Builders of lathes and machining cells want a small loading robot that they can bolt beside their own machines: a floor-standing six-axis arm that takes a blank from a tray, puts it in the chuck and brings the finished part back. Its maker supplies these builders, so the arm must suit the pedestals, grippers and control cabinets that they already use.

It works indoors among chips and coolant splash, in continuous cycles, often stretched out with a full gripper. No cable may hang where chips or a workpiece could catch it. The arm has to enter through a narrow guard opening. No axis may drop when power fails. A failed waist, shoulder or elbow motor must be changed on site without parting the arm at that joint.

The maker is a small robot builder with a general machine shop. It has no hard tooling made for runs of this size, and fitters assemble each arm singly with hand tools.

| Item | Target or limit |
|---|---|
| Volume | 300 a year |
| Payload | 6 kg, centred 50 mm beyond the tool flange |
| Reach, waist axis to wrist centre | at least 700 mm |
| Waist travel | at least 300° in all |
| Speed of every axis | at least 150°/s |
| Repeatability | ±0.1 mm |
| Mass of the arm | at most 45 kg |
| Guard opening, for the wrist (held straight) and the 200 mm behind its axis | 140 x 110 mm |
| Cabinet supply | 220 V single-phase, 2 kW |
| Cabinet cable | ends in a heavy-duty hood, size 16B |
| Tool face | ISO 9409-1-31.5-4-M5 |
| Pedestal | four M12 on a 180 mm square; two 8 mm dowels, 120 mm apart |

## Design

**What hangs on the shoulder**

I start with the arm stretched out level, because continuous work there sizes the drives. A 350 mm upper arm and a forearm 360 mm long, set 110 mm above the elbow axis, reach 68 + 350 + √(360² + 110²) = 794 mm from the waist axis. The load's centre lies 134 mm beyond the wrist centre: 51 + 19 + 14 mm of wrist, reducer and flange, then the 50 mm.

At the shoulder the payload asks 6 x 9.81 x 0.86 = 51 N m. I estimate about 70 N m more for the links, so 121 N m in all. At the elbow the payload asks 6 x 9.81 x 0.51 = 30 N m, and about 49 N m with the links. At the wrist bend it asks 6 x 9.81 x 0.134 = 7.9 N m.

For the gearing I weigh planetary reducers against strain wave units. One arcminute of backlash at the waist is already 0.23 mm at 794 mm, more than the whole ±0.1 band. So all six joints get strain wave gearing.

The shoulder takes a 750 W motor of 2.39 N m through 100:1. That is 239 N m before losses, so 121 N m asks 51% efficiency; the 80:1 unit of this size is rated only 118 N m. At 3,000 r/min it turns at 180°/s, whereas 160:1 would fall to 112°/s. The waist lifts nothing, so the same motor at 80:1 gives it 225°/s. The elbow has 400 W and 1.27 N m at 100:1, rated 65 N m at the joint.

**Cables through the turning joints**

The harness could run outside in a hose, but chips and workpieces would catch it. It could loop round the reducers inside the drums, but the large reducer's flange is 138 mm across and fills the shoulder drum. So it goes through the middle. The first three motors have hollow shafts, 27 or 22 mm in the bore. A stainless tube in each, fixed to the slow output, keeps the cables off the spinning shaft.

The cables then twist instead of bending. At the waist 580 mm are free to twist, 170 / 0.58 = 293°/m against the cable's 360°/m. At the forearm roll it is 170 / 0.5 = 340°/m, which is close. The roll joint uses a hollow reducer, with its 100 W motor set aside and a 24:40 belt between them: 0.32 x 1.67 x 80 = 43 N m before losses, for an 18 N m rating.

To cross the wrist bend, the last motor's cables wind in a spiral on a 48 mm drum under the far forearm cover. At the base, power and signals leave for the cabinet through one 16B connector. I run no air or signal lines to the gripper, so the machine builder must dress those outside. That is a real gap: before release these lines must run inside the arm, and under cover as far as the gripper. Whether they fit the cable tubes, the drum and the guard opening has to be worked out.

**One arm, on one side**

A forked upper arm would be stiffer, but its second leg would cover the end of the shoulder drum, which is the way out for that motor. I put the whole upper arm on one side. About 19 kg then hang some 117 mm beside its middle and twist it with 19 x 9.81 x 0.117 = 22 N m. An open channel is soft in twist, so the arm is a closed cast box, 39 mm deep with 6 mm walls. The harness lies behind its back wall, under a cover that carries nothing.

Six M8 screws hold the arm to the shoulder output. By friction alone they carry 6 x 22 kN x 0.15 x 0.033 m = 650 N m, against a peak of 330.

The waist reducer's own bearing is good for 313 N m of tilt, but I estimate 415 N m when the shoulder starts at its peak torque while the waist swings. A thin 160 x 176 x 8 ball bearing in the base's collar, 90 mm higher, shares it and leaves about 170 N m to the reducer. If the ball bearing took everything it would see 415 / 0.09 = 4.6 kN, within its 6 kN.

**A wrist that passes the guard**

The opening leaves (140 - 62) / 2 = 39 mm on each side of a 62 mm wrist box. A housed size 14 reducer would fit, but is rated 5.4 N m against the 7.9 needed. The hollow size 17 unit has the torque and is 56.5 mm long. So I build a flat component set, 14 mm thick and rated 28 N m, into one prong of the fork. Two 50 x 65 x 7 ball bearings carry the wrist, so the gear takes torque only. A shim picked at assembly spreads the fork by 0.2 to 0.3 mm and takes out their play. The 100 W motor lies across the forearm and drives through a 1:1 belt.

The last axis is a 50 W motor in the wrist box, straight into a size 14 unit. At 360°/s it runs at its limit of 6,000 r/min.

**Making 300 a year**

The links have to be hollow, with bosses inside, and there are no hard dies. Milling them from solid would cut most of the block away. They are cored sand castings in A356, heat-treated to T6, with walls of mostly 6 mm, 1.5° of draft and 2.5 mm of stock on machined faces. Iron is 2.7 times as dense, and the shoulder has only 14 N m to spare. Seven of the eight covers are cast too; the wrist's is milled.

The neck is turned from C45, because a bearing and a lip seal run on its 50 mm journal. Motor adapters and the roll housing are turned from 6061, and the wrist body is milled. The connector plate is 5 mm laser-cut steel. Nitrile gaskets, cut 1 mm thick and squeezed to 0.8, close every cover. Motors, reducers, bearings, belts and seals are bought.

Overtravel at the waist would wring the harness. Just past 171° a cast dog meets a steel slider between two elastomer dampers. I estimate 102 J in the swing; one damper takes 130 J.

**Building it and opening it again**

The waist, shoulder and elbow drives are built on the bench: motor on its adapter, cam on the shaft, then reducer and cable tube. The waist and shoulder drives go into the turret, the turret into the base, then upper arm, elbow, and neck with forearm. The harness is drawn in next, small end first. Wrist, last motors and covers follow.

To change a large motor, the cables are unplugged and drawn back, the arm is propped because the brake leaves with the motor, and the motor comes out backwards with its adapter and cam. The reducer stays bolted. The shoulder motor must come out before the waist motor, and the roll motor before the elbow motor.

Six screws of the neck's seal ring can only be reached from the side with a bent key. I accept that handwork to have the bearing pressed on at the bench.

**Against the targets**

- Payload: met for holding, on estimated link masses: 121 of 135 N m at the shoulder, 49 of 65 at the elbow, about 8 of 18 at the bend and at the roll. Continuous cycles at full stretch are to be tested, once the shoulder's mean torque over a cycle is worked out, as only 14 N m of its rating is left for acceleration. The shoulder bearing's tilt, about 300 of 313 N m, is too close to pass on an estimate: it must be worked out with weighed links and for a swing into the waist's stop, and a stronger bearing fitted if it comes out too high.
- Reach: met, 794 mm.
- Waist travel: met, 340°.
- Speed: met, 180°/s at the slowest axes.
- Repeatability: to be tested. I expect about 0.7 mm of sag under 6 kg, which repeats but shifts taught points when the load changes, so the controller must correct for the load, or each point be taught with it.
- Mass: met by estimate, 40 kg; to be weighed.
- Guard opening: met, 122.6 mm over the covers and 97 mm high.
- Supply: to be tested. The motor ratings add up to 2,150 W, so 2 kW suffices only if the axes don't all pull at once. The draw over the hardest cycle, losses included, has to be added up; above 2 kW the controller must stagger the moves.
- Tool face, pedestal and connector: met, with four M5 on a 31.5 mm circle, four 13 mm holes on a 180 mm square, two 8 mm dowel holes 120 mm apart and a 16B housing. Whether its contacts match the builders' hoods is still to be asked.
- No loose cable: met for the arm's own harness, missed for the gripper's lines. Its twist life is to be tested.
- Power failure: all six motors have spring-applied brakes; holding is to be tested.
- Splash: to be tested.
- Motor change: met, in the order above.
- Volume: 300 a year need no hard dies, but that the shop can build six arms a week isn't shown; its machining and fitting hours must be estimated.

Only the waist has a hard stop. The other five axes rely on the controller's limits. A control fault could drive the shoulder or elbow past those and into someone, so before release both joints need fixed stops that can take a full-speed swing with 6 kg. That need is missed: their place on the castings, the stroke and force of their dampers, and the travel that they may cost have to be worked out. The model still lacks both these stops and the gripper's air and signal lines.

design.py (build123d, millimetres) builds the pieces and their assembly, and ends with product, the parts list, where each made piece names the folder of its shop programs. Its other words: bodies: what moves as one, the first standing still; joins: how the copies of a body hold; joints: a tree, each at 0 in the pose drawn; couples: gears, screws, belts and cables; springs: their two ends; cables: drawn only; order: each copy with the way it comes from, and how far; show: about six seconds of the product at work; stands: false if it is held, hung or bolted down; mounted: what a wall, door or bench holds; in_place: wound, tied or threaded where it sits; yearly: how many are made in a year; spec: the ratings, loads, sizes and flows of such a product; aside: pushed off its place meanwhile; drives: what moves each axis; tools: tool points with their payload. Part 1 of 5:

FILE: design.py
"""Six-axis loading arm, 6 kg: sand-cast links, enclosed AC servo motors, strain wave reducers, harness inside."""

import math
from functools import cache
from types import SimpleNamespace as Sizes

from build123d import *


# ---------------------------------------------------------------- axes
# The robot faces -x. Each link has its origin on its own axis; the upper arm lies on the side +y.
SHOULDER_AHEAD, SHOULDER_HEIGHT = 68, 266
UPPER_ARM, LEAN = 350, 46  # leaning back from upright
ELBOW_RISE, FOREARM = 110, 360
SHOULDER = Vector(-SHOULDER_AHEAD, 0, SHOULDER_HEIGHT)
ELBOW = SHOULDER + Vector(math.sin(math.radians(LEAN)), 0, math.cos(math.radians(LEAN))) * UPPER_ARM
WRIST = ELBOW + Vector(-FOREARM, 0, ELBOW_RISE)

# ---------------------------------------------------------------- works standards
STOCK = 2.5  # the usual allowance on a machined face of a casting
DRAFT = 1.5
SLOPE = math.tan(math.radians(DRAFT))
WALL, COVER_WALL = 6, 4
GASKET, GASKET_FREE = 0.8, 1  # squeezed and as cut
LEAD_IN = 0.5
PLAY = 0.02  # off the diameter of a spigot, and off that of a seat that grips a bearing
PITCH = {3: 0.5, 4: 0.7, 5: 0.8, 6: 1, 8: 1.25}
CLEARANCE = {3: 3.4, 4: 4.5, 5: 5.5, 6: 6.6, 8: 9}
COUNTERBORE = {3: 6, 4: 8, 5: 9.5, 6: 11, 8: 14}
COUNTERSINK = 2.24  # ISO 10642: the head, in diameters
HEAD = {3: (5.5, 2.5), 4: (7, 3), 5: (8.5, 4), 6: (10, 5), 8: (13, 6)}  # ISO 4762: diameter, key
COVER_SCREW, COVER_THREAD = 4, 9
WASHER = {4: (8, 0.8), 6: (12, 1.6), 8: (16, 1.6)}  # captive on its screw: diameter, thickness
DOWEL_L = {3: 8, 4: 10, 6: 16}  # ISO 8734: half of its length is pressed into a reamed hole, the other half slips into the next piece
DOWEL_PRESS = 0.01  # m6, over the hole's size; those in through holes go in with retaining compound
DOWEL_SLOT = 0.5  # a dowel's slot is so much longer than wide, along the radius: the pilot centres, and the dowel only clocks
# Two parallel reamed holes, one in each link of a joint, take a gauge with two sliding pins 50 apart when the axis is at its zero.
# They lie apart across the axis as well as along it, so 0.02 of play is 0.02 degrees at J1, 0.03 at J2 and 0.08 at J6.
ZERO = Sizes(d=4, deep=4, along=40, across=30)
SEAT_ZERO, NOSE_ZERO = 12, 4  # how far those holes lie behind the seats of J2 and J3, and behind the elbow's nose
ZERO_TURN = 15  # keeps those of turret and elbow between the reducers' screws
NECK_ASIDE, TOOL_ASIDE = 10, 6  # how far those of neck and flange lie beside their axes
UP = (Align.CENTER, Align.CENTER, Align.MIN)
DOWN = (Align.CENTER, Align.CENTER, Align.MAX)


def facing(origin, z, x=None):
    """A place whose z points out of the metal."""
    return Plane(origin, x_dir=x or ((0, 1, 0) if z[0] and not z[2] else (1, 0, 0)), z_dir=z).location


def spots(place, points):
    return [place * Pos(*point) for point in points]


def polar(radius, angle):
    return radius * math.cos(math.radians(angle)), radius * math.sin(math.radians(angle))


def ring(circle, count, start=0):
    return [polar(circle / 2, start + 360 * k / count) for k in range(count)]


def corners(a, b):
    return [(a, b), (-a, b), (-a, -b), (a, -b)]


def both_sides(half):
    """The outline whose right half is given, from the top down."""
    return [*half, *((-a, b) for a, b in reversed(half) if a)]


def inset(points, by):
    """A clockwise outline moved inward."""
    moved = []
    for before, here, after in zip([points[-1], *points], points, [*points[1:], points[0]]):
        a, b = ((Vector(q) - Vector(p)).normalized().cross(Vector(0, 0, 1)) for p, q in ((before, here), (here, after)))
        point = Vector(here) + (a + b) * (by / (1 + a.dot(b)))
        moved.append((point.X, point.Y))
    return moved


def outline(points, radius=0, plane=Plane.XY):
    """A face through the points; a third number rounds that corner."""
    with BuildSketch(plane) as sketch:
        with BuildLine():
            Polyline(*(p[:2] for p in points), close=True)
        make_face()
        for p in points:
            if r := p[2] if len(p) > 2 else radius:
                fillet(sketch.vertices().sort_by_distance((p[0], p[1], 0))[0], r)
    return sketch.sketch.face()


def turned(profile, place=Location()):
    """The solid of revolution of a half section (radius, height) about the z of a place."""
    return place * Solid.revolve(outline(profile, plane=Plane.XZ), 360, Axis.Z)


def drilled(places, d, depth, mode=Mode.SUBTRACT):
    with Locations(*places):
        Cylinder(d / 2, depth, align=DOWN, mode=mode)


def tapped(places, m, depth, through=False):
    """Threads at their major diameter; a blind one has three pitches of core hole below."""
    drilled(places, m, depth)
    if not through:
        drilled(places, m - PITCH[m], depth + 3 * PITCH[m])


def doweled(place, d):
    """The blind hole for half of a dowel."""
    drilled([place], d, DOWEL_L[d] / 2 + 1)


def countersunk(places, m, depth):
    head, hole = COUNTERSINK * m / 2, CLEARANCE[m] / 2
    add([turned([(0, 0), (head, 0), (hole, hole - head), (hole, -depth), (0, -depth)], place) for place in places], mode=Mode.SUBTRACT)


def grooved(place, inner, outer, depth):
    """A ring-shaped recess in a face, between two diameters."""
    with BuildSketch(place) as band:
        Circle(outer / 2)
        Circle(inner / 2, mode=Mode.SUBTRACT)
    extrude(band.sketch, amount=-depth, mode=Mode.SUBTRACT)


def radial(place, radius, angle, z, aside=0):
    """A place on a round face about the z of another; it may stand aside, parallel to itself."""
    return place * Rot(0, 0, angle) * facing((math.sqrt(radius ** 2 - aside ** 2), aside, z), (1, 0, 0))


def blind(place, d, depth):
    """A hole in a curved or as-cast face."""
    drilled([place * Pos(0, 0, 2)], d, depth + 2)


def bored(place, d, depth, lead_in=LEAD_IN):
    """A seat with its lead-in."""
    add(turned([(0, 0), (d / 2 + lead_in, 0), (d / 2, -lead_in), (d / 2, -depth), (0, -depth)], place), mode=Mode.SUBTRACT)


def faced(place, d, height=20):
    """Takes the stock off a round face."""
    with Locations(place):
        Cylinder(d / 2, height, align=UP, mode=Mode.SUBTRACT)


def posts(places, d, height):
    """Drafted bosses that hang below their places."""
    return [turned([(0, 0), (d / 2, 0), (d / 2 + height * SLOPE, -height), (0, -height)], place) for place in places]


# ---------------------------------------------------------------- bought drives
# Strain wave units with a crossed roller output bearing, in the usual gear sizes; their maker drills the bolt rings and mills the dowel slots to order.
# z = 0 is the flange's face on the motor side, +z the output side. A dowel is its diameter, radius and angle.
# The wave generator comes loose, as a plain cam with a keyway inside its flexible bearing; it goes in and out through the case's mouth, on its motor's shaft.
# A notch in the large adapter's rim, given like a dowel, lets that of J2 pass the J1 encoder on its way out.
LARGE = Sizes(flange=138, thick=16, circle=124, count=12, screw=5, sunk=5.5, pilot=112, pilot_l=4, body=112, body_l=49.5, mouth=79, teeth=81, cam=59, cam_bore=35, wave_l=14, cup_l=35,
              out=88, out_z=55, out_circle=66, out_count=6, out_screw=8, out_thread=15, bore=25, bush=34, dowel=(6, 62, 0), out_dowel=(6, 33, 150),
              adapter=100, adapter_l=12, adapter_circle=94, notch=(22, 54.5, 64))
MIDDLE = Sizes(flange=107, thick=14, circle=97, count=12, screw=4, sunk=4.5, pilot=86, pilot_l=4, body=86, body_l=41.5, mouth=61, teeth=63, cam=45, cam_bore=28, wave_l=12, cup_l=30,
               out=66, out_z=47, out_circle=50, out_count=6, out_screw=6, out_thread=11, bore=20, bush=26, dowel=(4, 48.5, 0), out_dowel=(6, 25, 330),
               adapter=78, adapter_l=10, adapter_circle=72, notch=None)
SMALL = Sizes(flange=64, thick=16, circle=56, count=8, screw=3, sunk=0, pilot=38, pilot_l=3, body=0, body_l=16, mouth=33, teeth=35, cam=25, cam_bore=6, wave_l=6, cup_l=10,
              out=44, out_z=19, out_circle=12, out_count=4, out_screw=4, out_thread=7.5, bore=0, dowel=None, out_dowel=(4, 16, 90), adapter=0)
ADAPTER_SCREW, ADAPTER_SCREWS, ADAPTER_THREAD = 3, 8, 10  # they stand beside the motor's frame, where a long key reaches them from behind
# J5 has no room for a housed unit: a flat component set of size 20 is built into the fork. z = 0 is the outer face of its circular spline, +z the output side.
FLAT = Sizes(flange=70, thick=6, circle=62, count=12, screw=3, teeth=51, wave_z=0.5, out=32, out_z=14, out_thick=2, out_circle=24, out_count=9, out_screw=4, shaft=8, shaft_l=10.5, collar=10)
BEND_LID = Sizes(d=73, thick=2.5, skirt=2, chamfer=1.5, lip=1, boss=20)
TRUNNION = Sizes(thick=1.5, tube=56, bore=53, nose_bore=45)
# Its cam's shaft runs between the shoulders of two sealed 688 bearings, one in the lid and one in the wrist, which also centres the flexspline.
INPUT_BEARING = Sizes(outer=16, wide=5, relief=13, end_play=0.2, z=(BEND_LID.lip - BEND_LID.thick, FLAT.out_z - FLAT.out_thick))
BEND_KEY = Sizes(wide=3, high=3, long=6, sunk=1.8, z=-6.5)  # DIN 6885 A, as wide as the motor's, so that both pulleys are alike; it goes in once the lid is on
BEND_KEYWAY = facing((FLAT.shaft / 2 - BEND_KEY.sunk, 0, BEND_KEY.z), (1, 0, 0), (0, 0, 1))
# The hollow unit of J4 seats on z = 0 with its body below.
HOLLOW = Sizes(flange=84, thick=7, circle=74, count=12, screw=3, body=64, depth=28.5, out=54, out_z=20, out_circle=40, out_count=12, out_screw=3, out_thread=4.5,
               length=56.5, bore=19, shaft=24, end=32, end_circle=25.5, end_count=6, end_screw=3, out_dowel=(3, 20, 105))
HOLLOW.end_z = HOLLOW.out_z + 1 - HOLLOW.length
# AC servo motors with the trade's 80, 60 and 40 frame faces. z = 0 is the face, +z the shaft; the plugs lie on the side +x.
# Keys are DIN 6885: width, length, height over the shaft. The hollow shafts have a lip seal in their mouth that runs on the cable tube.
# The shafts of the direct drives are made to order: stepped down to the cam's bore, so that the cam sits between a shoulder and a circlip.
MOTOR_750 = Sizes(frame=80, corner=104, pilot=70, pilot_l=3, circle=90, screw=5, count=4, thick=8, stator=76, brake=32, encoder=30, cap=54, rotor=52, gear=LARGE,
                  shaft=38, shoulder=LARGE.pilot_l + LARGE.adapter_l, shaft_l=37, bore=27, seal=(32, 4), key=4, key_l=12, key_high=1.5, plug=9, plug_ahead=16)
MOTOR_400 = Sizes(frame=60, corner=76, pilot=50, pilot_l=3, circle=70, screw=4, count=4, thick=7, stator=68, brake=32, encoder=28, cap=48, rotor=40, gear=MIDDLE,
                  shaft=30, shoulder=MIDDLE.pilot_l + MIDDLE.adapter_l, shaft_l=33, bore=22, seal=(26, 4), key=3, key_l=10, key_high=1.2, plug=8, plug_ahead=16)
MOTOR_100 = Sizes(frame=40, corner=53, pilot=30, pilot_l=2.5, circle=46, screw=4, count=2, thick=5, stator=48, brake=24, encoder=18, cap=34, rotor=23, gear=None,
                  shaft=8, shaft_l=25, bore=0, key=3, key_l=14, key_high=1.2, plug=6, plug_ahead=16)
MOTOR_BEND = Sizes(**{**vars(MOTOR_100), "shaft_l": 15, "key_l": 8})
MOTOR_TOOL = Sizes(**{**vars(MOTOR_100), "stator": 40, "plug_ahead": 6, "gear": SMALL, "shoulder": 19, "shaft_l": 27, "key": 2, "key_l": 5, "key_high": 0.8})
CIRCLIP = {35: Sizes(thick=1.5, groove=33, slot=1.6, back=3.9, lug=5.6, hole=2.5, gap=5, grams=4.1),  # DIN 471, by the shaft
           28: Sizes(thick=1.5, groove=26.6, slot=1.6, back=3.2, lug=4.7, hole=2, gap=4.2, grams=2.7),
           6: Sizes(thick=0.7, groove=5.7, slot=0.8, back=1.3, lug=2.7, hole=1.2, gap=1.5, grams=0.14)}
BEARING = Sizes(bore=50, outer=65, wide=7, circle=57.5, ball=3.75, count=28, lip=61)  # lip: the bore of a shoulder that touches the outer ring only
# The shim behind the wrist's far bearing is picked from the measured stack, in steps of 0.1, to spread the fork by 0.2 to 0.3. That preloads both bearings of J5.
SHIM = Sizes(bore=BEARING.lip, outer=BEARING.outer - 0.2, thick=0.3)  # drawn with the fork unspread
WAIST_BEARING = Sizes(bore=160, outer=176, wide=8, circle=168, ball=4, count=80, lip=171)
SEAL = Sizes(shaft=50, outer=72, wide=8)
O_RING, SMALL_O_RING = 2, 1.5  # cords
O_SEAT, O_SEAT_WIDE = 1.2, 2  # the recess that squeezes a small cord
# HTD 3M belts; the pulleys are given by their teeth, the reducer's and then the motor's
TOOTH_PITCH, BELT_BACK, BELT_LAND = 3, 0.8, 0.38
ROLL_BELT = Sizes(teeth=67, wide=9, pulleys=(40, 24), face=10.5, flange=26, rim=1.2, hub=16, hub_l=7.5)
BEND_BELT = Sizes(teeth=89, wide=6, pulleys=(20, 20), face=6.6, flange=21, rim=0.7, hub=0, hub_l=0)
for belt in (ROLL_BELT, BEND_BELT):
    belt.large, belt.small = (teeth * TOOTH_PITCH / (2 * math.pi) for teeth in belt.pulleys)  # pitch radii
    belt.run = (belt.teeth - sum(belt.pulleys) / 2) * TOOTH_PITCH / 2  # along the belt, from the top of one pulley to that of the other
    belt.centres = (belt.run + math.sqrt(belt.run ** 2 - 2 * (belt.large - belt.small) ** 2)) / 2
    belt.phase = belt.run / TOOTH_PITCH % 1 * 360 / belt.pulleys[1]  # turn of the motor's pulley that meshes it
GROOVE = Sizes(wide=1.85, deep=1.3, tip=0.25)
SEAT_DEPTH, WEB = 4, 10  # the recess that centres a link on a reducer's output, and the wall that is bolted to it
BUSH_LAP, CABLE_EDGE = 1, 2  # how far a link covers the tube bush in a hollow output, and the chamfer where the cables leave its hole
for unit in (LARGE, MIDDLE):
    unit.cable_hole = unit.bush - 2 * BUSH_LAP
# Clamps and ties of the harness, and DIN 46234 lugs of the earth wires
LARGE_CLIP = Sizes(d=20, wide=12, thick=1.4, reach=16, end=22, screw=5)
CLIP = Sizes(d=15, wide=12, thick=1.4, reach=15.5, end=20.5, screw=5)
JUNCTION_CLIP = Sizes(d=21.7, wide=12, thick=1.4, reach=17.5, end=22.5, screw=5)
ROLL_CLIP = Sizes(d=10, wide=10, thick=1.2, reach=12.5, end=17.5, screw=4)
SMALL_CLIP = Sizes(d=6.8, wide=6.4, thick=1, reach=8.5, end=11.7, screw=3)
STRAP = Sizes(d=20, wide=7.6, thick=1.4, reach=19, end=24, screw=5)  # a tie with a mounting head: screwed down open, drawn tight through the base's window
TIE = Sizes(wide=3.6, thick=1.2, head=(6.4, 4.6))
LUG, END_LUG = Sizes(screw=4, thick=1, long=14, barrel=5.6), Sizes(screw=4, thick=0.8, long=12, barrel=3.9)  # for two wires and for one
LUG_THREAD, LUG_SEAT = 8, 10

# ---------------------------------------------------------------- base
BASE_R, BASE_HEIGHT, BOX_WIDTH, BOX_END, BASE_BLEND = 96, 142, 120, 156, 50
COLLAR_R, COLLAR_TOP = 91, 149
ROOF, COLLAR_SEAT, COLLAR_BORE = 8, 137, WAIST_BEARING.outer - 2 * PLAY  # the collar grips the waist bearing, on a lip at that height
WAIST_SEAL = Sizes(r=84, wide=4, deep=3.5, lip=0.3, squeeze=0.2)  # pressed into the collar above the bearing; its lip presses on the turret's skirt
FOOT, FOOT_THICK, ANCHOR_PITCH, ANCHOR_HOLE, ANCHOR_FACE, DOWEL = 212, 16, 180, 13, 26, 8
WAIST_SEAT = 96  # height of the J1 reducer's seat under the turret
FLOOR_TOP, FLOOR_UNDER = WAIST_SEAT - LARGE.out_z + SEAT_DEPTH, WAIST_SEAT - LARGE.out_z - WEB
HATCH, HATCH_CAP, CABLE_CORE = 90, 8, LARGE.cable_hole - 2 * STOCK
WINDOW, WINDOW_Z = (92, 104), 74  # behind the connector plate
FLOOR_END = 70  # x at which the floor leaves the way open for the harness
# The J1 stop. Just past 171 degrees a dog on the turret meets the tooth of a steel slider, which runs on a rod between two hollow elastomer dampers.
# With 6 kg at full reach and top speed the arm brings 78 J, rotor and cam 24 J more. One damper takes 130 J in its 16 mm, at 12 kN, and swells to 50 across; that room is kept free.
DOG = Sizes(r=79, wide=14, low=97, root=4)
STOP = Sizes(x=100, z=107, rod=14, rod_ends=(-55, 55), plug=16, plug_l=6, plug_pitch=1.5, stroke=15.5)
SLIDER = Sizes(long=22, wide=34, low=-16, high=BASE_HEIGHT - ROOF - 1.5 - STOP.z, tooth=8, reach=27)  # its top runs close under the base's roof, which keeps it from turning
BUFFER = Sizes(d=40, end=32, bore=14.5, long=35, preload=0.5, seat_r=12)
STOP_PAD = SLIDER.long / 2 + BUFFER.long - BUFFER.preload
BOX_LUG = (97, 0, 12, 16)  # x, y, length, width
EYE, EYE_BOSS = (140, 42), 18  # tapped M8
PLATE, PLATE_THICK = (112, 130), 5
PLATE_SCREWS = [(y, z) for y in (-51, 51) for z in (-42, 0, 42)]
REAR = facing((BOX_END, 0, WINDOW_Z), (1, 0, 0))

# ---------------------------------------------------------------- turret
COLUMN_R, COLUMN_X = 77, 7
SKIRT_R, SKIRT_UNDER, SKIRT_TOP = 91, 150, 166
SKIRT_BLEND = [(166, 88, 0), (169, 83, 3), (175, 79, 5.5), (186, COLUMN_R, COLUMN_X)]  # height, radius, x of the centre
TOP_HEIGHT, TOP_SLOPE, TOP_MOUTH, TOP_CIRCLE = 311, 20, 60, 136
TOP = Pos(COLUMN_X, 0, TOP_HEIGHT) * Rot(0, TOP_SLOPE, 0)
STRETCH = 1 / math.cos(math.radians(TOP_SLOPE))
TOP_SCREWS = [(x * STRETCH, y) for x, y in ring(TOP_CIRCLE, 4)]
DRUM_R, DRUM_BELLY, DRUM_MOUTH, DRUM_BLEND = 64, 68.5, 51, 4
DRUM_CAP, SHOULDER_SEAT = -88, 72  # y of the drum's two faces
LIP = 18  # length of the bore that takes a large reducer's pilot
SHOULDER_FACE = LARGE.flange + 3
SKIRT_HOLE = (6, -25, 158)  # diameter, angle, height
TURRET_RUN = (42, 0, 272)  # the harness at its clamp in the turret
WAIST_JOURNAL = WAIST_BEARING.bore / 2 - PLAY  # it slides in the waist bearing, so that the reducer alone sets the turret's height
LID = Sizes(r=74.5, high=9, top=64, notch=12, floor=3)
SHOULDER_CAP = Sizes(r=DRUM_R, band=5, top=49, high=24, circle=114, notch=12, floor=4)

# ---------------------------------------------------------------- upper arm: x along it, z to its front
HUB_FACE, ARM_FACE, ARM_BACK = 89, 97, 142  # y
SHOULDER_HUB, ELBOW_HUB = 69, 54
ARM_FRONT = [(110, 53), (205, 45), (275, 47)]  # the flanks between the hubs
ARM_REAR = [(110, -47), (205, -38), (275, -41)]
ARM_EDGE, ARM_FLARE = 12, 16
BELL_GAP = 2.5
PORT, PORT_D, PORT_CHAMFER = (108, 3), 32, 1.4
BOX_BACK, CORE_HOLES, CORE_HOLE = 136, [(138, 3), (270, 3)], 22  # the wall that closes the arm to a box, and the holes that its core hangs in
CLIPS_X = (165, 235)
ARM_COVER = Sizes(high=18, notch=10, floor=4)
ARM_SCREWS = [(-62, 0), (0, 62), (0, -62), (110, 46), (110, -40), (240, 38), (240, -31.5), (350, 47), (350, -47), (397, 0)]

# ---------------------------------------------------------------- elbow housing
NOSE, ELBOW_REAR, CHIN, ELBOW_BOTTOM = -105, 70, -72, 11
ELBOW_SECTION = both_sides([(0, 161), (38, 160), (55, 139), (55, 75), (44, 60), (44, ELBOW_BOTTOM), (0, ELBOW_BOTTOM - 1)])  # y, z
NOSE_PROFILE = [(49, 0), (55, -3), (63.5, -16, 40), (70, -40)]  # radius, distance from the nose
ELBOW_CAP_SEAT, ELBOW_SEAT, BARREL_R, WAIST_R = -73, 74, 53, 44.5
BARREL_BLEND = 7  # into the box's sides
BARREL_WAIST = (-36, -18, 42, 58)  # y: the barrel is drawn in below the box
PADS, PAD, PAD_TOP, PAD_HOLES = (-48, 22), (12, 52), 165, 36
ROLL_SEAT, ELBOW_LIP = NOSE + 6.5, 19  # seat of the J4 reducer, bore for that of J3
ROLL_PLATE_X, ROLL_PLATE_THICK, ROLL_PLATE_PITCH = -42, 5, 58
ROLL_MOTOR_Z = ELBOW_RISE - ROLL_BELT.centres
POST, VENT = (58, 108), (57, 13)  # the screw in the side: x, z; the one on top: x, y
ELBOW_CAP = Sizes(r=BARREL_R, band=4, top=37, high=24, circle=91, notch=12, floor=4)
ELBOW_RUN = (11, -27.5, 90)  # the harness at its clamp in the elbow
JUNCTION = Sizes(at=(ELBOW_RUN[0], 7, 126), d=9, long=14)  # four slim plugs and sockets, side by side, part the wrist's cables from the arm's
ROLL_RUN = (-35, 18, 130)  # the wrist's cables at the clamp where J4's twist ends
REAR_COVER = Sizes(high=14, edge=11, notch=10, floor=3)
REAR_SCREWS = [(41, 145), (-41, 145), (46, 74), (-46, 74), (0, 18)]
ELBOW_BACK = facing((ELBOW_REAR, 0, 0), (1, 0, 0))
ROLL = facing((ROLL_SEAT, 0, ELBOW_RISE), (-1, 0, 0))
ROLL_HOUSING, HOUSING_L, SEAL_RING_L, SEAL_CIRCLE, SEAL_SCREWS = 95, 20.5, 9.5, 85, 6
HOUSING_LINE = Sizes(back=4.5, deep=0.7, wide=0.8)  # the fine V groove behind the seal ring's seam

# ---------------------------------------------------------------- neck, forearm and wrist: origin at the wrist centre
NECK_D, NECK_BORE, NECK_FLANGE, NECK_THICK, NECK_CIRCLE, NECK_SCREWS = 72, 62, 94, 10, 84, 12
NECK_JOURNAL, NECK_FLOOR, NECK_SPIGOT, NECK_SPIGOT_L = 18, 26, 68, 3
FORE_END, FORE_RING = 170, 164
FORE_RING_D, FORE_LAND = 97, 2.5  # the cast ring, and the length of it that is milled flush with the neck's flange
FORE_HALF, FORK_HALF, HEAD_R, FORK_END, FORK_BULGE, FORK_CORNER = 40, 32, 45.5, 89, 76, 11
FORE_ROWS = [(10, 40, 41), (85, 40, 41.5), (125, 39.5, 43.5), (FORE_RING, 37.5, 47.5)]  # x, half height at the sides and in the middle
BEND_MOTOR_X, BEND_PLATE_THICK, BEND_PLATE_EAR, BEND_PLATE_PITCH = BEND_BELT.centres, 4, 2.5, 55
FORK_HOLE, FORK_CAP = 47, 6.5  # lets a driver reach the J4 output through forearm and neck; shut by a sealing cap
# The side covers. A step is the radius of its boss, the half width of its band and its height; a relief is a diameter and a depth.
SIDE_COVER = Sizes(end=163, knee=110, wall=3.5, notch=8, tail_screws=[(157, 31), (157, -31)])
BELT_COVER = Sizes(steps=[(45, 37.5, 10), (34, 23.5, 16.5), (27, 16.5, 20.5)], room=134, screws=[(-41, 0), (71, 31), (71, -31)], floors=(8, 5, 5, 3.5, 3.5), boss=13)
BELT_RELIEFS = [(BEND_LID.d + 1.5, 6.2), (FLAT.flange + 1.5, 7.3)]  # milled to clear the lid of the J5 gear
LOOP_COVER = Sizes(steps=[(*BELT_COVER.steps[0][:2], 15), BELT_COVER.steps[-1]], room=141, screws=[polar(41, a) for a in (180, 75, -75)], floors=(13, 13, 13, 3.5, 3.5), boss=9)
WRIST_X, WRIST_Y, WRIST_TOP, WRIST_UNDER, WRIST_COLLAR, WRIST_CORNER = 35, 31, 49, -51, -40, 5
WRIST_POCKET, TOOL_MOTOR_Z, WRIST_CHANNEL = (45, 42, 8.5), WRIST_UNDER + MOTOR_TOOL.shoulder, (26, 27, 6.5)
STUB_SPIGOT, STUB_FLANGE, STUB_THICK, STUB_BORE, STUB_CIRCLE = 35, 55, 3, 28, 42.5
WRIST_COVER = Sizes(high=9, edge=4, notch=8, floor=2.5, screws=corners(30, 26), room=(52, 42, 8.5))
# Tool flange: ISO 9409-1-31.5-4-M5
TOOL = Sizes(outer=48, thick=8, spigot=40, length=14, recess=20, recess_l=8.5, circle=31.5, screw=5, thread=8, dowel=5, skirt=2.5)


# ================================================================ base
def base_plan(height, wall=0):
    """The base's outline at a height, with its draft."""
    grow = (BASE_HEIGHT - height) * SLOPE * 0.8 - wall
    with BuildSketch(Plane.XY.offset(height)) as plan:
        Circle(BASE_R + grow)
        Rectangle(BOX_END + (1.5 + grow if not wall else -10), BOX_WIDTH + 2 * grow, align=(Align.MIN, Align.CENTER))
        fillet(plan.vertices().group_by(Axis.X)[-2], BASE_BLEND - grow)
        fillet(plan.vertices().group_by(Axis.X)[-1], 6)
    return plan.sketch.face()


@cache
def base_outside():
    with BuildPart() as base:
        loft([base_plan(-STOCK), base_plan(BASE_HEIGHT)], ruled=True)
        fillet(base.edges().group_by(Axis.Z)[-1], 3)
        with BuildSketch(Plane.XY.offset(-STOCK)):
            RectangleRounded(FOOT, FOOT, (FOOT - ANCHOR_PITCH) / 2)
        extrude(amount=FOOT_THICK + STOCK, taper=2 * DRAFT)
        add(turned([(0, FOOT_THICK - 1), (BASE_R + 6, FOOT_THICK - 1), (BASE_R + 1, FOOT_THICK + 5), (0, FOOT_THICK + 5)]))
        add(posts([Pos(0, 0, COLLAR_TOP + STOCK)], 2 * COLLAR_R, COLLAR_TOP + STOCK - BASE_HEIGHT + 1))
        add(posts([Pos(*EYE, BASE_HEIGHT + 1.5)], EYE_BOSS, 3))
        with BuildSketch(Plane.XY.offset(BASE_HEIGHT - 1)):
            with Locations(BOX_LUG[:2]):
                RectangleRounded(BOX_LUG[2] + 6, BOX_LUG[3], 3)
        extrude(amount=COLLAR_TOP - BASE_HEIGHT, taper=10)
    return base.part


@cache
def base_room():
    """Wiring box, reducer well and the duct under its floor."""
    with BuildPart() as room:
        loft([base_plan(WALL, WALL), base_plan(BASE_HEIGHT - ROOF, WALL)], ruled=True)
        fillet(room.faces().filter_by(Axis.Z).edges(), 3)
        floor = [(0, FLOOR_UNDER - STOCK), (HATCH / 2, FLOOR_UNDER - STOCK), (HATCH / 2 + 4, FLOOR_UNDER), (BASE_R - 7, FLOOR_UNDER), (BASE_R + 1, FLOOR_UNDER - 8), (BASE_R + 1, FLOOR_TOP + 4), (BASE_R - 7, FLOOR_TOP - 4),
                 (LARGE.out / 2 + 12, FLOOR_TOP - 4), (LARGE.out / 2 + 6, FLOOR_TOP + STOCK), (0, FLOOR_TOP + STOCK)]
        add(split(turned(floor), Plane.YZ.offset(FLOOR_END), Keep.BOTTOM, mode=Mode.PRIVATE), mode=Mode.SUBTRACT)
        drilled([Pos(0, 0, FLOOR_TOP + 5)], CABLE_CORE, 25, Mode.ADD)
        drilled([Pos(0, 0, WALL + 1)], HATCH - 2 * STOCK, WALL + 1 + STOCK, Mode.ADD)
        drilled([Pos(0, 0, COLLAR_TOP + STOCK)], WAIST_BEARING.lip - 2 * STOCK, 20, Mode.ADD)
        drilled([Pos(*EYE, BASE_HEIGHT)], EYE_BOSS + 2, 22)
        drilled([facing((STOP.x, side * STOP_PAD, STOP.z), (0, -side, 0)) for side in (1, -1)], BUFFER.d + 2, 20)  # pads of the stop's dampers
        drilled([BASE_ZERO], 14, WALL + 3)
        with BuildSketch(Plane(REAR).offset(-14)):
            RectangleRounded(*WINDOW, 10)
        extrude(amount=24)
    return room.part


WAIST_OUT = Pos(0, 0, FLOOR_TOP)
ANCHORS = spots(Pos(0, 0, FOOT_THICK - 1.5), corners(ANCHOR_PITCH / 2, ANCHOR_PITCH / 2))
DOWELS = spots(facing((0, 0, 0), (0, 0, -1)), [(-ANCHOR_PITCH / 2, 60), (-ANCHOR_PITCH / 2, -60)])
WAIST_BOLTS = spots(facing((0, 0, FLOOR_UNDER), (0, 0, -1)), ring(LARGE.out_circle, LARGE.out_count, 30))
DUCT_Y = 38  # the harness at its tie
BASE_CLAMP = Pos(FLOOR_END + 5, DUCT_Y - STRAP.reach, WALL) * Rot(0, 0, 180)
BASE_EARTH = facing((FLOOR_END - 1.5, -30, FLOOR_UNDER + WEB / 2), (1, 0, 0), (0, 0, 1))  # on the floor's end, facing the window
BASE_ZERO = radial(Location(), BASE_R + 0.5, 90, SKIRT_HOLE[2] - ZERO.along, ZERO.across / 2)
ROD_MOUTH = facing((STOP.x, STOP.rod_ends[1] + STOP.plug_l + 0.5, STOP.z), (0, 1, 0))


def dowel_spot(dowel, place):
    return place * Pos(*polar(*dowel[1:]))


def slotted(place, dowel, way=-1):
    """The blind radial slot for the free half of a dowel, about the z of a place; it is sunk that way along z."""
    d, radius, angle = dowel
    with BuildSketch(dowel_spot(dowel, place)) as slot:
        SlotCenterToCenter(DOWEL_SLOT, d + PLAY, rotation=angle)
    extrude(slot.sketch, amount=way * (DOWEL_L[d] / 2 + 1), mode=Mode.SUBTRACT)


BASE_DOWEL = dowel_spot(LARGE.out_dowel, facing((0, 0, FLOOR_TOP - SEAT_DEPTH), (0, 0, 1)) * Rot(0, 0, 30))


def make_base():
    with BuildPart() as base:
        add(base_outside())
        add(base_room(), mode=Mode.SUBTRACT)
        split(bisect_by=Plane.XY)
        split(bisect_by=Plane(REAR), keep=Keep.BOTTOM)
        split(bisect_by=Plane.XY.offset(COLLAR_TOP), keep=Keep.BOTTOM)
        faced(WAIST_OUT, LARGE.out + 20)
        bored(WAIST_OUT, LARGE.out, SEAT_DEPTH)
        faced(facing((0, 0, FLOOR_UNDER), (0, 0, -1)), HATCH - 4, 10)
        bored(facing((0, 0, FLOOR_UNDER), (0, 0, -1)), LARGE.cable_hole, WEB, CABLE_EDGE)
        drilled(WAIST_BOLTS, CLEARANCE[LARGE.out_screw], FLOOR_TOP - FLOOR_UNDER)
        for anchor in ANCHORS:
            faced(anchor, ANCHOR_FACE)
        drilled(ANCHORS, ANCHOR_HOLE, FOOT_THICK)
        drilled(DOWELS, DOWEL, FOOT_THICK + 1)
        drilled([BASE_DOWEL], LARGE.out_dowel[0], WEB)
        bored(facing((0, 0, 0), (0, 0, -1)), HATCH, WALL + 1)
        drilled([Pos(0, 0, COLLAR_TOP)], WAIST_BEARING.lip, COLLAR_TOP - BASE_HEIGHT + ROOF + 1)
        bored(Pos(0, 0, COLLAR_TOP), COLLAR_BORE, COLLAR_TOP - COLLAR_SEAT)
        blind(ROD_MOUTH, STOP.rod, ROD_MOUTH.position.Y - STOP.rod_ends[0])
        blind(ROD_MOUTH, STOP.plug, STOP.plug_l + 0.5)
        blind(BASE_ZERO, ZERO.d, ZERO.deep)
        faced(BASE_EARTH, 2 * LUG_SEAT, 3)
        tapped([BASE_EARTH], LUG.screw, LUG_THREAD)
        tapped([BASE_CLAMP], STRAP.screw, WALL, through=True)
        tapped([Pos(*EYE, BASE_HEIGHT + 1.5)], 8, 14)
        tapped(spots(REAR, PLATE_SCREWS), COVER_SCREW, 13, through=True)
    return base.part


# ================================================================ turret
ALONG_Y = facing((0, 0, 0), (0, 1, 0))
WAIST_UNIT = facing((0, 0, WAIST_SEAT), (0, 0, -1))
SHOULDER_UNIT = facing(SHOULDER + Vector(0, SHOULDER_SEAT, 0), (0, 1, 0))
DRUM_END = facing(SHOULDER + Vector(0, DRUM_CAP, 0), (0, -1, 0))
TURRET_EARTH = DRUM_END * Pos(*polar(DRUM_MOUTH + 4, -22.5)) * Rot(0, 0, 125)
SKIRT_PIN = radial(Location(), SKIRT_R, *SKIRT_HOLE[1:])
TURRET_ZEROS = [radial(Location(), SKIRT_R, 90, SKIRT_HOLE[2], -ZERO.across / 2), radial(SHOULDER_UNIT, DRUM_BELLY - 1.5, 120 - ZERO_TURN, -SEAT_ZERO, ZERO.across / 2)]  # J1 facing ahead; the upper arm upright


def clip_seat(size, middle):
    """Where the screw of a clamp stands whose harness runs along the x of a place."""
    return middle * Pos(0, size.reach, -size.d / 2 - size.thick)


TURRET_CLAMP, CLAMP_BOSS = clip_seat(LARGE_CLIP, Pos(TURRET_RUN) * Rot(0, 0, -90)), (14, 8)  # wide, thick


def roof(place, stock, reach=100):
    """What lies above a face that runs along the pull: its stock rises to a ridge at the parting, y = 0."""
    ridge = [(0, stock + reach * SLOPE), (reach, stock), (reach, 150), (-reach, 150), (-reach, stock)]
    return place * Solid.extrude(outline(ridge, plane=Plane.YZ.offset(-150)), (300, 0, 0))


@cache
def turret_outside():
    with BuildPart() as turret:
        with Locations((COLUMN_X, 0, SKIRT_BLEND[-1][0])):
            column = Cylinder(COLUMN_R, TOP_HEIGHT + 40 - SKIRT_BLEND[-1][0], align=UP)
        add(turned([(0, DRUM_CAP - STOCK), (DRUM_R, DRUM_CAP - STOCK), (DRUM_BELLY, 0), (DRUM_BELLY - 1.8, -DRUM_CAP), (0, -DRUM_CAP)], Pos(SHOULDER) * ALONG_Y))
        fillet(turret.edges().filter_by(GeomType.BSPLINE), DRUM_BLEND)
        split(bisect_by=Plane(SHOULDER_UNIT).offset(STOCK), keep=Keep.BOTTOM)
        add(column)
        add(roof(TOP, 1), mode=Mode.SUBTRACT)
        loft([Face(Wire.make_circle(r, Plane((x, 0, z)))) for z, r, x in SKIRT_BLEND])
        journal = [(WAIST_JOURNAL + STOCK, SKIRT_UNDER - 2.5), (WAIST_JOURNAL + STOCK, COLLAR_SEAT + 1.5), (WAIST_JOURNAL - 1.5, COLLAR_SEAT - STOCK), (LARGE.flange / 2, COLLAR_SEAT - 3)]
        add(turned([(0, SKIRT_TOP), (SKIRT_R - 3, SKIRT_TOP), (SKIRT_R, SKIRT_TOP - 3), (SKIRT_R, SKIRT_UNDER - 1.5), *journal, (LARGE.flange / 2, WAIST_SEAT - 1.5), (0, WAIST_SEAT - 6)]))
        with BuildSketch(Plane.XZ):  # the dog of the J1 stop
            add(outline([(-DOG.r, SKIRT_UNDER), (-DOG.r, DOG.low, 4), (5 - LARGE.flange / 2, DOG.low), (5 - LARGE.flange / 2, SKIRT_UNDER)]))
        extrude(amount=DOG.wide / 2, both=True, taper=DRAFT)
        fillet(turret.edges().filter_by(Axis.Z).sort_by_distance((-LARGE.flange / 2, 0, STOP.z))[:2], DOG.root)
    return turret.part


@cache
def turret_room():
    """Room for the J1 and J2 motors and the harness."""
    bore, inner = LARGE.pilot / 2 - STOCK, COLUMN_R - WALL
    with BuildPart() as room:
        with Locations((COLUMN_X, 0, SKIRT_BLEND[-1][0])):
            Cylinder(inner, TOP_HEIGHT + 40 - SKIRT_BLEND[-1][0], align=UP)
        split(bisect_by=Plane(TOP).offset(-13), keep=Keep.BOTTOM)
        fillet(room.faces().sort_by(Axis.Z)[-1].edges(), 3)
        spigot = LARGE.flange / 2 - 8
        loft([Face(Wire.make_circle(LARGE.flange / 2, Plane((0, 0, SKIRT_UNDER)))), Face(Wire.make_circle(inner, Plane((COLUMN_X, 0, SKIRT_BLEND[-1][0]))))])
        add(turned([(0, SKIRT_UNDER), (LARGE.flange / 2, SKIRT_UNDER), (spigot, COLLAR_SEAT), (spigot, WAIST_SEAT + LIP + 8), (bore, WAIST_SEAT + LIP), (bore, WAIST_SEAT - 8), (0, WAIST_SEAT - 8)]))
        drum = [(0, DRUM_CAP - 4), (DRUM_MOUTH, DRUM_CAP - 4), (DRUM_MOUTH, DRUM_CAP + 13), (DRUM_R - WALL + 1, DRUM_CAP + 20), (DRUM_BELLY - WALL, 0),
                (DRUM_BELLY - WALL - 1, SHOULDER_SEAT - LIP - 8), (bore, SHOULDER_SEAT - LIP), (bore, SHOULDER_SEAT + 8), (0, SHOULDER_SEAT + 8)]
        drilled([SHOULDER_UNIT * Pos(0, 0, 8)], SHOULDER_FACE + 2 * WALL, LIP + 8)  # the ring that the J2 reducer is screwed to
        add(turned(drum, Pos(SHOULDER) * ALONG_Y))
        drilled(spots(DRUM_END * Pos(0, 0, 4), ring(MOTOR_750.frame, 4, 45)), MOTOR_750.corner - MOTOR_750.frame + 4, 22, Mode.ADD)  # way out for the J2 motor's corners
        add(turned([(0, 0), (9, 0), (8, -15, 3), (0, -15)], TOP * Pos(*TOP_SCREWS[2])), mode=Mode.SUBTRACT)
        with BuildSketch(TURRET_CLAMP):  # a boss for the clamp of the harness, clear of the J1 motor's way out
            SlotCenterPoint((0, 12), (0, 0), CLAMP_BOSS[0])
        extrude(amount=-CLAMP_BOSS[1], mode=Mode.SUBTRACT)
        with BuildSketch(Plane(TOP).offset(-15)):
            Ellipse(TOP_MOUTH * STRETCH, TOP_MOUTH)
        extrude(amount=21)
    return room.part


def flange_holes(unit, place):
    return spots(place, ring(unit.circle, unit.count, 180 / unit.count))


def make_turret():
    with BuildPart() as turret:
        add(turret_outside())
        add(turret_room(), mode=Mode.SUBTRACT)
        split(bisect_by=Plane.XY.offset(WAIST_SEAT))
        grooved(Pos(0, 0, SKIRT_UNDER), 2 * WAIST_JOURNAL, 2 * SKIRT_R + 2, SKIRT_UNDER - COLLAR_SEAT + STOCK)
        with BuildSketch(Plane(TOP)):
            Ellipse(COLUMN_R * STRETCH + 3, COLUMN_R + 3)
        extrude(amount=10, mode=Mode.SUBTRACT)
        faced(DRUM_END, 2 * DRUM_R + 4)
        faced(SHOULDER_UNIT, SHOULDER_FACE)
        for seat in (WAIST_UNIT, SHOULDER_UNIT):
            bored(seat, LARGE.pilot, LIP + 3)
            tapped(flange_holes(LARGE, seat), LARGE.screw, 12)
            doweled(dowel_spot(LARGE.dowel, seat), LARGE.dowel[0])
        tapped(spots(DRUM_END, ring(SHOULDER_CAP.circle, 4)), COVER_SCREW, COVER_THREAD)
        tapped(spots(TOP, TOP_SCREWS), COVER_SCREW, COVER_THREAD)
        tapped([TURRET_CLAMP], 5, CLAMP_BOSS[1], through=True)
        tapped([TURRET_EARTH], LUG.screw, LUG_THREAD)
        drilled([SKIRT_PIN], SKIRT_HOLE[0], 10)
        for zero in TURRET_ZEROS:
            blind(zero, ZERO.d, ZERO.deep)
    return turret.part


# ================================================================ upper arm
def arm_plan(y, by=0):
    """The arm's outline on a plane across y, drawn in by that much."""
    plane = Plane((0, y, 0), x_dir=(1, 0, 0), z_dir=(0, -1, 0))
    with BuildSketch(plane) as plan:
        with BuildLine():
            ends = []
            for side, flank, leave, meet in ((1, ARM_FRONT, 80, 98), (-1, ARM_REAR, 76, 102)):
                a, b = Vector(polar(SHOULDER_HUB - by, side * leave)), Vector(UPPER_ARM, 0) + Vector(polar(ELBOW_HUB - by, side * meet))
                Spline(a, *((x, z - side * by) for x, z in flank), b, tangents=[polar(1, side * (leave - 90)), polar(1, side * (meet - 90))])
                ends.append((a, b))
            ThreePointArc(ends[0][0], (by - SHOULDER_HUB, 0), ends[1][0])
            ThreePointArc(ends[0][1], (UPPER_ARM + ELBOW_HUB - by, 0), ends[1][1])
        make_face()
    return plan.sketch.face()


def rounded_edge(radius, steps=4):
    """Depth below a face and inset of the sections that round its edge."""
    return [(radius * (1 - math.cos(a)), radius * (1 - math.sin(a))) for a in (math.radians(12 + 74 * k / steps) for k in range(steps + 1))]


ARM_HUBS = [(0, SHOULDER_HUB, LARGE, SHOULDER_SEAT + LARGE.out_z), (UPPER_ARM, ELBOW_HUB, MIDDLE, ELBOW_SEAT + MIDDLE.out_z)]  # x, radius, reducer, y of its output


@cache
def arm_outside():
    top = ARM_BACK + STOCK
    with BuildPart() as arm:
        edge = [(ARM_FACE + depth - rounded_edge(ARM_EDGE)[0][0], by + 1.5) for depth, by in rounded_edge(ARM_EDGE)]
        loft([arm_plan(y, by) for y, by in edge])
        loft([arm_plan(*edge[-1]), arm_plan(top, 0.4)], ruled=True)
        for x, r, unit, out in ARM_HUBS:
            hub = Pos(x, 0, 0) * ALONG_Y
            add(turned([(0, HUB_FACE - STOCK), (r - 3, HUB_FACE - STOCK), (r - 0.3, HUB_FACE + 2), (r + 0.8, top), (0, top)], hub))
            flare = turned([(0, HUB_FACE + 1), (r - 2, HUB_FACE + 1), (r + ARM_FLARE / 3, ARM_FACE - 1.5, 20), (r + ARM_FLARE, ARM_FACE + 0.5), (r + ARM_FLARE, ARM_FACE + ARM_EDGE), (0, ARM_FACE + ARM_EDGE)], hub)
            add(flare & Solid.make_loft([arm_plan(HUB_FACE, ARM_EDGE + 4).outer_wire(), arm_plan(ARM_FACE + ARM_EDGE, 3).outer_wire()], True))
            add(turned([(0, HUB_FACE - STOCK), (unit.body / 2 + BELL_GAP + 1, HUB_FACE - STOCK), (unit.body / 2 + BELL_GAP - 0.5, out - SEAT_DEPTH - 2), (0, out - SEAT_DEPTH - 2)], hub), mode=Mode.SUBTRACT)
    return arm.part

@cache
def arm_room():
    """The closed box between the hubs, and behind its back wall the channel for the harness."""
    top, floor, ceiling = ARM_BACK + STOCK, ARM_FACE + WALL, BOX_BACK - WALL
    with BuildPart() as room:
        loft([arm_plan(floor, WALL + 7), arm_plan(floor + 5, WALL + 2.5), arm_plan(ceiling - 3, WALL + 1.5), arm_plan(ceiling, WALL + 4.5)], ruled=True)
        loft([arm_plan(BOX_BACK, WALL + 3), arm_plan(BOX_BACK + 2.5, WALL + 0.5), arm_plan(top + 1, WALL)], ruled=True)
        drilled([Pos(x, BOX_BACK + 1, z) * ALONG_Y for x, z in CORE_HOLES], CORE_HOLE, WALL + 2, Mode.ADD)
        for x, r, unit, out in ARM_HUBS:
            with BuildSketch(Pos(x, out + WEB + 2, 0) * ALONG_Y):  # the hub's floor runs squarely into the flanks
                Circle(r - 4)
                Rectangle(1.2 * r, 2 * r)
            extrude(amount=ARM_FACE - out - WEB - 2, mode=Mode.SUBTRACT)
        add(posts([Pos(x, top + 1, z) * ALONG_Y for x, z in ARM_SCREWS], 11, top - ARM_FACE), mode=Mode.SUBTRACT)
        add(posts([clip * Pos(0, 0, 2) for clip in (*ARM_CLIPS, ARM_EARTH)], 14, CLIP_Y + 4 - BOX_BACK + WALL), mode=Mode.SUBTRACT)
    return room.part


HARNESS_Y = 146
CLIP_Y = HARNESS_Y - CLIP.d / 2 - CLIP.thick
ARM_CLIPS = [Pos(x, CLIP_Y, -CLIP.reach) * ALONG_Y for x in CLIPS_X]
ARM_EARTH = Pos(CLIPS_X[0], CLIP_Y, 25) * ALONG_Y
ARM_ZEROS = [radial(ALONG_Y, SHOULDER_HUB, 210 - ZERO_TURN, SHOULDER_SEAT - SEAT_ZERO + ZERO.along, -ZERO.across / 2),
             radial(Pos(UPPER_ARM, 0, 0) * ALONG_Y, ELBOW_HUB, ZERO_TURN - 90, ELBOW_SEAT - SEAT_ZERO + ZERO.along, ZERO.across / 2)]
ARM_RIM = [Pos(x, ARM_BACK, z) * ALONG_Y for x, z in ARM_SCREWS]
ARM_PORT = facing((PORT[0], ARM_FACE, PORT[1]), (0, -1, 0))


def hub_bolts(x, unit, out):
    return spots(Pos(x, out + WEB, 0) * ALONG_Y, ring(unit.out_circle, unit.out_count, 30))


def hub_dowel(x, unit, out):
    return dowel_spot(unit.out_dowel, Pos(x, out + WEB, 0) * ALONG_Y * Rot(0, 0, 30))


def bolt_face(unit):
    """The diameter that the washers of an output's screws lie in."""
    return unit.out_circle + WASHER[unit.out_screw][0] + 2


def make_upper_arm():
    with BuildPart() as arm:
        add(arm_outside())
        add(arm_room(), mode=Mode.SUBTRACT)
        split(bisect_by=Plane(ALONG_Y).offset(ARM_BACK), keep=Keep.BOTTOM)
        split(bisect_by=Plane(ALONG_Y).offset(HUB_FACE))
        for x, r, unit, out in ARM_HUBS:
            seat = facing((x, out - SEAT_DEPTH, 0), (0, -1, 0))
            faced(seat, unit.body + 3, 5)
            bored(seat, unit.out, SEAT_DEPTH)
            faced(Pos(x, out + WEB, 0) * ALONG_Y, bolt_face(unit))
            bored(Pos(x, out + WEB, 0) * ALONG_Y, unit.cable_hole, WEB, CABLE_EDGE)
            drilled([hub_dowel(x, unit, out)], unit.out_dowel[0], WEB)
            drilled(hub_bolts(x, unit, out), CLEARANCE[unit.out_screw], WEB)
        drilled([ARM_PORT * Pos(0, 0, 1)], PORT_D, WALL + 2)
        add(turned([(0, 1), (PORT_D / 2 + PORT_CHAMFER + 1, 1), (PORT_D / 2, -PORT_CHAMFER), (0, -PORT_CHAMFER)], ARM_PORT), mode=Mode.SUBTRACT)
        tapped(ARM_RIM, COVER_SCREW, COVER_THREAD)
        for boss in (*ARM_CLIPS, ARM_EARTH):
            faced(boss, 16, 5)
        tapped(ARM_CLIPS, CLIP.screw, 12, through=True)
        tapped([ARM_EARTH], LUG.screw, 12, through=True)
        for zero in ARM_ZEROS:
            blind(zero, ZERO.d, ZERO.deep)
    return arm.part


# ================================================================ elbow housing
ELBOW_UNIT = facing((0, ELBOW_SEAT, 0), (0, 1, 0))
BARREL_END = facing((0, ELBOW_CAP_SEAT, 0), (0, -1, 0))
NOSE_FACE = facing((NOSE, 0, ELBOW_RISE), (-1, 0, 0))
PAD_SPOTS = [Pos(x, side * PAD_HOLES / 2, PAD_TOP) for x in PADS for side in (1, -1)]
ROLL_PLATE = facing((ROLL_PLATE_X, 0, ROLL_MOTOR_Z), (1, 0, 0))
ROLL_PLATE_SCREWS, ROLL_PLATE_FACE = ring(ROLL_PLATE_PITCH, 2), (55, 20)
POST_HOLE = facing((POST[0], -ELBOW_SECTION[2][0], POST[1]), (0, -1, 0))
VENT_HOLE = Pos(*VENT, ELBOW_SECTION[0][1])
ELBOW_CLAMP = clip_seat(CLIP, facing(ELBOW_RUN, (1, 0, 0), (0, 0, 1)))
ELBOW_EARTHS = [ELBOW_BACK * Pos(y, 125) * Rot(0, 0, turn) for y, turn in ((-45, 0), (45, 180))]  # one for the arm's wire, one for the wrist's
JUNCTION_CLAMP = clip_seat(JUNCTION_CLIP, facing(JUNCTION.at, (1, 0, 0)) * Pos(-JUNCTION.long / 2, 0))
ROLL_CLAMP = clip_seat(ROLL_CLIP, facing(ROLL_RUN, (1, 0, 0)))
ELBOW_ZEROS = [radial(ELBOW_UNIT, BARREL_R + 0.5, 180 + ZERO_TURN, -SEAT_ZERO, -ZERO.across / 2),  # the forearm square to the upper arm
               radial(NOSE_FACE, ELBOW_RISE - ELBOW_SECTION[4][1], 90, -NOSE_ZERO) * Pos(NECK_ASIDE - ZERO.across, 0)]  # J5's axis level


def elbow_section(x, by=0):
    return outline([(y, z, 3 if y else 0) for y, z in inset(ELBOW_SECTION, by)], plane=Plane.YZ.offset(x))


def barrel(by=0, waist=True):
    a, b, c, d = BARREL_WAIST
    middle = [(BARREL_R + 1, a), (WAIST_R, b), (WAIST_R, c), (BARREL_R + 1, d)] if waist else [(BARREL_R + 2, 0)]
    profile = [(BARREL_R, ELBOW_CAP_SEAT - STOCK), *middle, (BARREL_R + 0.5, ELBOW_SEAT + STOCK)]
    return turned([(0, profile[0][1]), *((r - by, y) for r, y in profile), (0, profile[-1][1])], ALONG_Y)


def pad_plan(x, z, grow):
    a, b = PAD[0] / 2 + grow, PAD[1] / 2 + grow
    return outline([(x + u, v, r) for u, v, r in ((a - 0.3, b, a - 1), (a + 0.3, 0, 0), (a - 0.3, -b, a - 1), (0.3 - a, -b, a - 1), (-a - 0.3, 0, 0), (0.3 - a, b, a - 1))], plane=Plane.XY.offset(z))


@cache
def elbow_outside():
    shelf, side = ELBOW_SECTION[4][1], ELBOW_SECTION[4][0]
    with BuildPart() as chin:
        plan = [(CHIN - 1, 0), (CHIN, side - 4), (CHIN + 5, side + 1), (CHIN + 5, 2 * side), (200, 2 * side)]
        extrude(outline([*plan, *((x, -y) for x, y in reversed(plan) if y)]), amount=shelf + 5, dir=(0, 0, 1))
        add(roof(facing((CHIN, 0, 25), (-1, 0, -1), (1, 0, -1)), -1.5), mode=Mode.SUBTRACT)
    with BuildPart() as keep:  # the rounded nose above, the chin below
        add(turned([(0, 4), (NOSE_PROFILE[0][0] - 4, 4), *NOSE_PROFILE, (NOSE_PROFILE[-1][0], -200), (0, -200)], NOSE_FACE))
        add(roof(NOSE_FACE * Rot(0, 0, 90), 1.5, 50), mode=Mode.SUBTRACT)
        add(roof(facing((0, 0, shelf), (0, 0, -1)), -2), mode=Mode.SUBTRACT)
        add(chin.part)
    with BuildPart() as elbow:
        extrude(elbow_section(NOSE - 5), amount=ELBOW_REAR - NOSE + 15, dir=(1, 0, 0))
        add(keep.part, mode=Mode.INTERSECT)
        add(roof(Pos(ELBOW_REAR, 0, ELBOW_RISE) * Rot(0, 90, 0), 1, 60), mode=Mode.SUBTRACT)
        add(barrel())
        blend = [(0, side + BARREL_BLEND + 2, 0), (BARREL_R, side + BARREL_BLEND + 2, 0), (BARREL_R + 2, side + 0.8, BARREL_BLEND), (BARREL_R + BARREL_BLEND + 3, side - 0.8, 0)]
        shoulders = barrel(-0.3, waist=False).fuse(turned([*blend, *((r, -y, round_) for r, y, round_ in reversed(blend))], ALONG_Y))
        add(split(shoulders, Plane.XY.offset(ELBOW_BOTTOM + 2), mode=Mode.PRIVATE))
        for x in PADS:
            loft([pad_plan(x, ELBOW_SECTION[1][1] - 1, 1), pad_plan(x, PAD_TOP + 3, -0.8)], ruled=True)
        add(roof(Pos(0, 0, PAD_TOP), 1.5, 30), mode=Mode.SUBTRACT)
    return elbow.part


@cache
def elbow_room():
    """Room for the J3 and J4 motors and the harness."""
    shelf, front = ELBOW_SECTION[4][1], ROLL_SEAT + 15
    a, b, c, d = BARREL_WAIST
    with BuildPart() as room:
        extrude(elbow_section(front, WALL), amount=ELBOW_REAR - front + 8, dir=(1, 0, 0))
        chin = [(front - 1, shelf + 16), (CHIN + 1, shelf + 8), (CHIN + WALL + 1, shelf), (CHIN + WALL + 1, 26), (CHIN + 26, 5), (front - 1, 5)]
        extrude(outline(chin, plane=Plane.XZ), amount=60, both=True, mode=Mode.SUBTRACT)
        add(turned([(0, 6), (HOLLOW.body / 2 - STOCK, 6), (HOLLOW.body / 2 - STOCK, NOSE - front - 1), (0, NOSE - front - 1)], NOSE_FACE))
        for place in (*spots(ELBOW_BACK, REAR_SCREWS), *ELBOW_EARTHS):
            add(turned([(0, 8), (6.5, 8), (6.5, -13), (0, -24)], place), mode=Mode.SUBTRACT)
        for boss in (ELBOW_CLAMP, JUNCTION_CLAMP, ROLL_CLAMP):  # for the clamps of the harness
            with BuildSketch(boss):
                SlotCenterPoint((0, 7), (0, 0), CLAMP_BOSS[0])
            extrude(amount=-CLAMP_BOSS[1], mode=Mode.SUBTRACT)
        for side in (1, -1):  # pads of the J4 motor plate
            with BuildSketch(Plane(ROLL_PLATE).offset(2)):
                with Locations((side * (ROLL_PLATE_PITCH / 2 + 6), 0)):
                    SlotOverall(24, 13)
            extrude(amount=CHIN - ROLL_PLATE_X, mode=Mode.SUBTRACT)
        for x in PADS:
            with Locations((x, 0, PAD_TOP)):
                Box(PAD[0], 2 * ELBOW_SECTION[2][0], 16, align=DOWN, mode=Mode.SUBTRACT)
        inner, bore = BARREL_R - 5, MIDDLE.pilot / 2 - STOCK
        with BuildPart(mode=Mode.PRIVATE) as tunnel:
            add(turned([(0, ELBOW_CAP_SEAT - 4), (inner, ELBOW_CAP_SEAT - 4), (inner, a - 1), (WAIST_R - 4.5, b - 2), (WAIST_R - 4.5, c), (bore, c + 6), (bore, ELBOW_SEAT + 4), (0, ELBOW_SEAT + 4)], ALONG_Y))
            for place in spots(BARREL_END, ring(ELBOW_CAP.circle, 4)):
                add(turned([(0, 5), (5.5, 5), (5.5, -13), (0, -22)], place), mode=Mode.SUBTRACT)
        add(tunnel.part)
    return room.part


def make_elbow_housing():
    with BuildPart() as elbow:
        add(elbow_outside())
        add(elbow_room(), mode=Mode.SUBTRACT)
        split(bisect_by=Plane(ELBOW_BACK), keep=Keep.BOTTOM)
        split(bisect_by=Plane.XY.offset(PAD_TOP), keep=Keep.BOTTOM)
        for face in (NOSE_FACE, BARREL_END, ELBOW_UNIT):
            split(bisect_by=Plane(face), keep=Keep.BOTTOM)
        bored(ELBOW_UNIT, MIDDLE.pilot, ELBOW_LIP)
        tapped(flange_holes(MIDDLE, ELBOW_UNIT), MIDDLE.screw, 12)
        doweled(dowel_spot(MIDDLE.dowel, ELBOW_UNIT), MIDDLE.dowel[0])
        for zero in ELBOW_ZEROS:
            blind(zero, ZERO.d, ZERO.deep)
        drilled([NOSE_FACE], HOLLOW.flange + 0.5, ROLL_SEAT - NOSE)
        bored(ROLL, HOLLOW.body, 16)
        tapped(spots(ROLL, ring(HOLLOW.circle, HOLLOW.count)), HOLLOW.screw, 8.5)
        with BuildSketch(Plane(ROLL_PLATE)):
            SlotCenterToCenter(*ROLL_PLATE_FACE)
        extrude(amount=3, mode=Mode.SUBTRACT)
        tapped(spots(ROLL_PLATE, ROLL_PLATE_SCREWS), 5, 10)
        tapped(spots(BARREL_END, ring(ELBOW_CAP.circle, 4)), COVER_SCREW, COVER_THREAD)
        tapped(spots(ELBOW_BACK, REAR_SCREWS), COVER_SCREW, COVER_THREAD)
        tapped(ELBOW_EARTHS, LUG.screw, LUG_THREAD)
        tapped([ELBOW_CLAMP, JUNCTION_CLAMP], CLIP.screw, CLAMP_BOSS[1], through=True)
        tapped([ROLL_CLAMP], ROLL_CLIP.screw, CLAMP_BOSS[1], through=True)
        tapped(PAD_SPOTS, 5, 9)
        tapped([POST_HOLE, VENT_HOLE], 4, WALL + 1, through=True)
    return elbow.part


# ================================================================ forearm
NEAR_SIDE = facing((0, -FORE_HALF, 0), (0, -1, 0))
FAR_SIDE = facing((0, FORE_HALF, 0), (0, 1, 0))
FORE_FACE = facing((FORE_END, 0, 0), (1, 0, 0))
BEND_PLATE_SCREWS = [(BEND_MOTOR_X, BEND_PLATE_PITCH / 2), (BEND_MOTOR_X, -BEND_PLATE_PITCH / 2)]
LOOP_CLAMP = (77, -28.5)  # x and z at which the J6 cables are clamped under the far cover
FOREARM_CLAMP = FAR_SIDE * Pos(LOOP_CLAMP[0], -SMALL_CLIP.reach - LOOP_CLAMP[1]) * Rot(0, 0, 180)
FOREARM_EARTH = FAR_SIDE * Pos(132, 0) * Rot(0, 0, 90)
BEND_UNIT = facing((0, -WRIST_Y - FLAT.out_z, 0), (0, 1, 0))
BEND_SUNK = FORE_HALF - WRIST_Y - FLAT.out_z + FLAT.thick + TRUNNION.thick  # the recess in the near prong that centres the circular spline
PRONG_LIP = FORE_HALF - WRIST_Y - BEARING.wide - SHIM.thick  # shim and far bearing go into their prong from inside the fork, up to this lip
MOTOR_WINDOW, CABLE_WINDOW = (44, 44), 16  # the far one is so much higher
NECK_DOWEL = (4, NECK_CIRCLE / 2, 105)
FORK_MOUTH = facing((FORK_BULGE - 0.5, 0, 0), (-1, 0, 0))
FOREARM_ZERO = facing((-math.sqrt(HEAD_R ** 2 - 10 ** 2), (FORE_HALF + FORK_HALF) / 2, 10), (-1, 0, 0))  # the flange square to the forearm


def keyhole(radius, half, end, plane=Plane.XY, blend=14):
    """A round head at the origin with a band along x."""
    with BuildSketch(plane) as shape:
        Circle(radius)
        Rectangle(end, 2 * half, align=(Align.MIN, Align.CENTER))
        fillet(shape.vertices().group_by(Axis.X)[-2], blend)
        fillet(shape.vertices().group_by(Axis.X)[-1], 2)
    return shape.sketch.face()


def fore_section(x, side, middle, half):
    with BuildSketch(Plane.YZ.offset(x)) as section:
        with BuildLine():
            for way in (1, -1):
                ThreePointArc((-half, way * side), (0, way * middle), (half, way * side))
                Line((way * half, -side), (way * half, side))
        make_face()
    return section.sketch.face()


def wedge(low, high):
    """Stock between two faces across y that thickens toward the parting, z = 0."""
    rise = HEAD_R * SLOPE
    return Solid.extrude(outline([(low, 50), (high, 50), (high + rise, 0), (high, -50), (low, -50), (low - rise, 0)], plane=Plane.YZ.offset(-60)), (260, 0, 0))
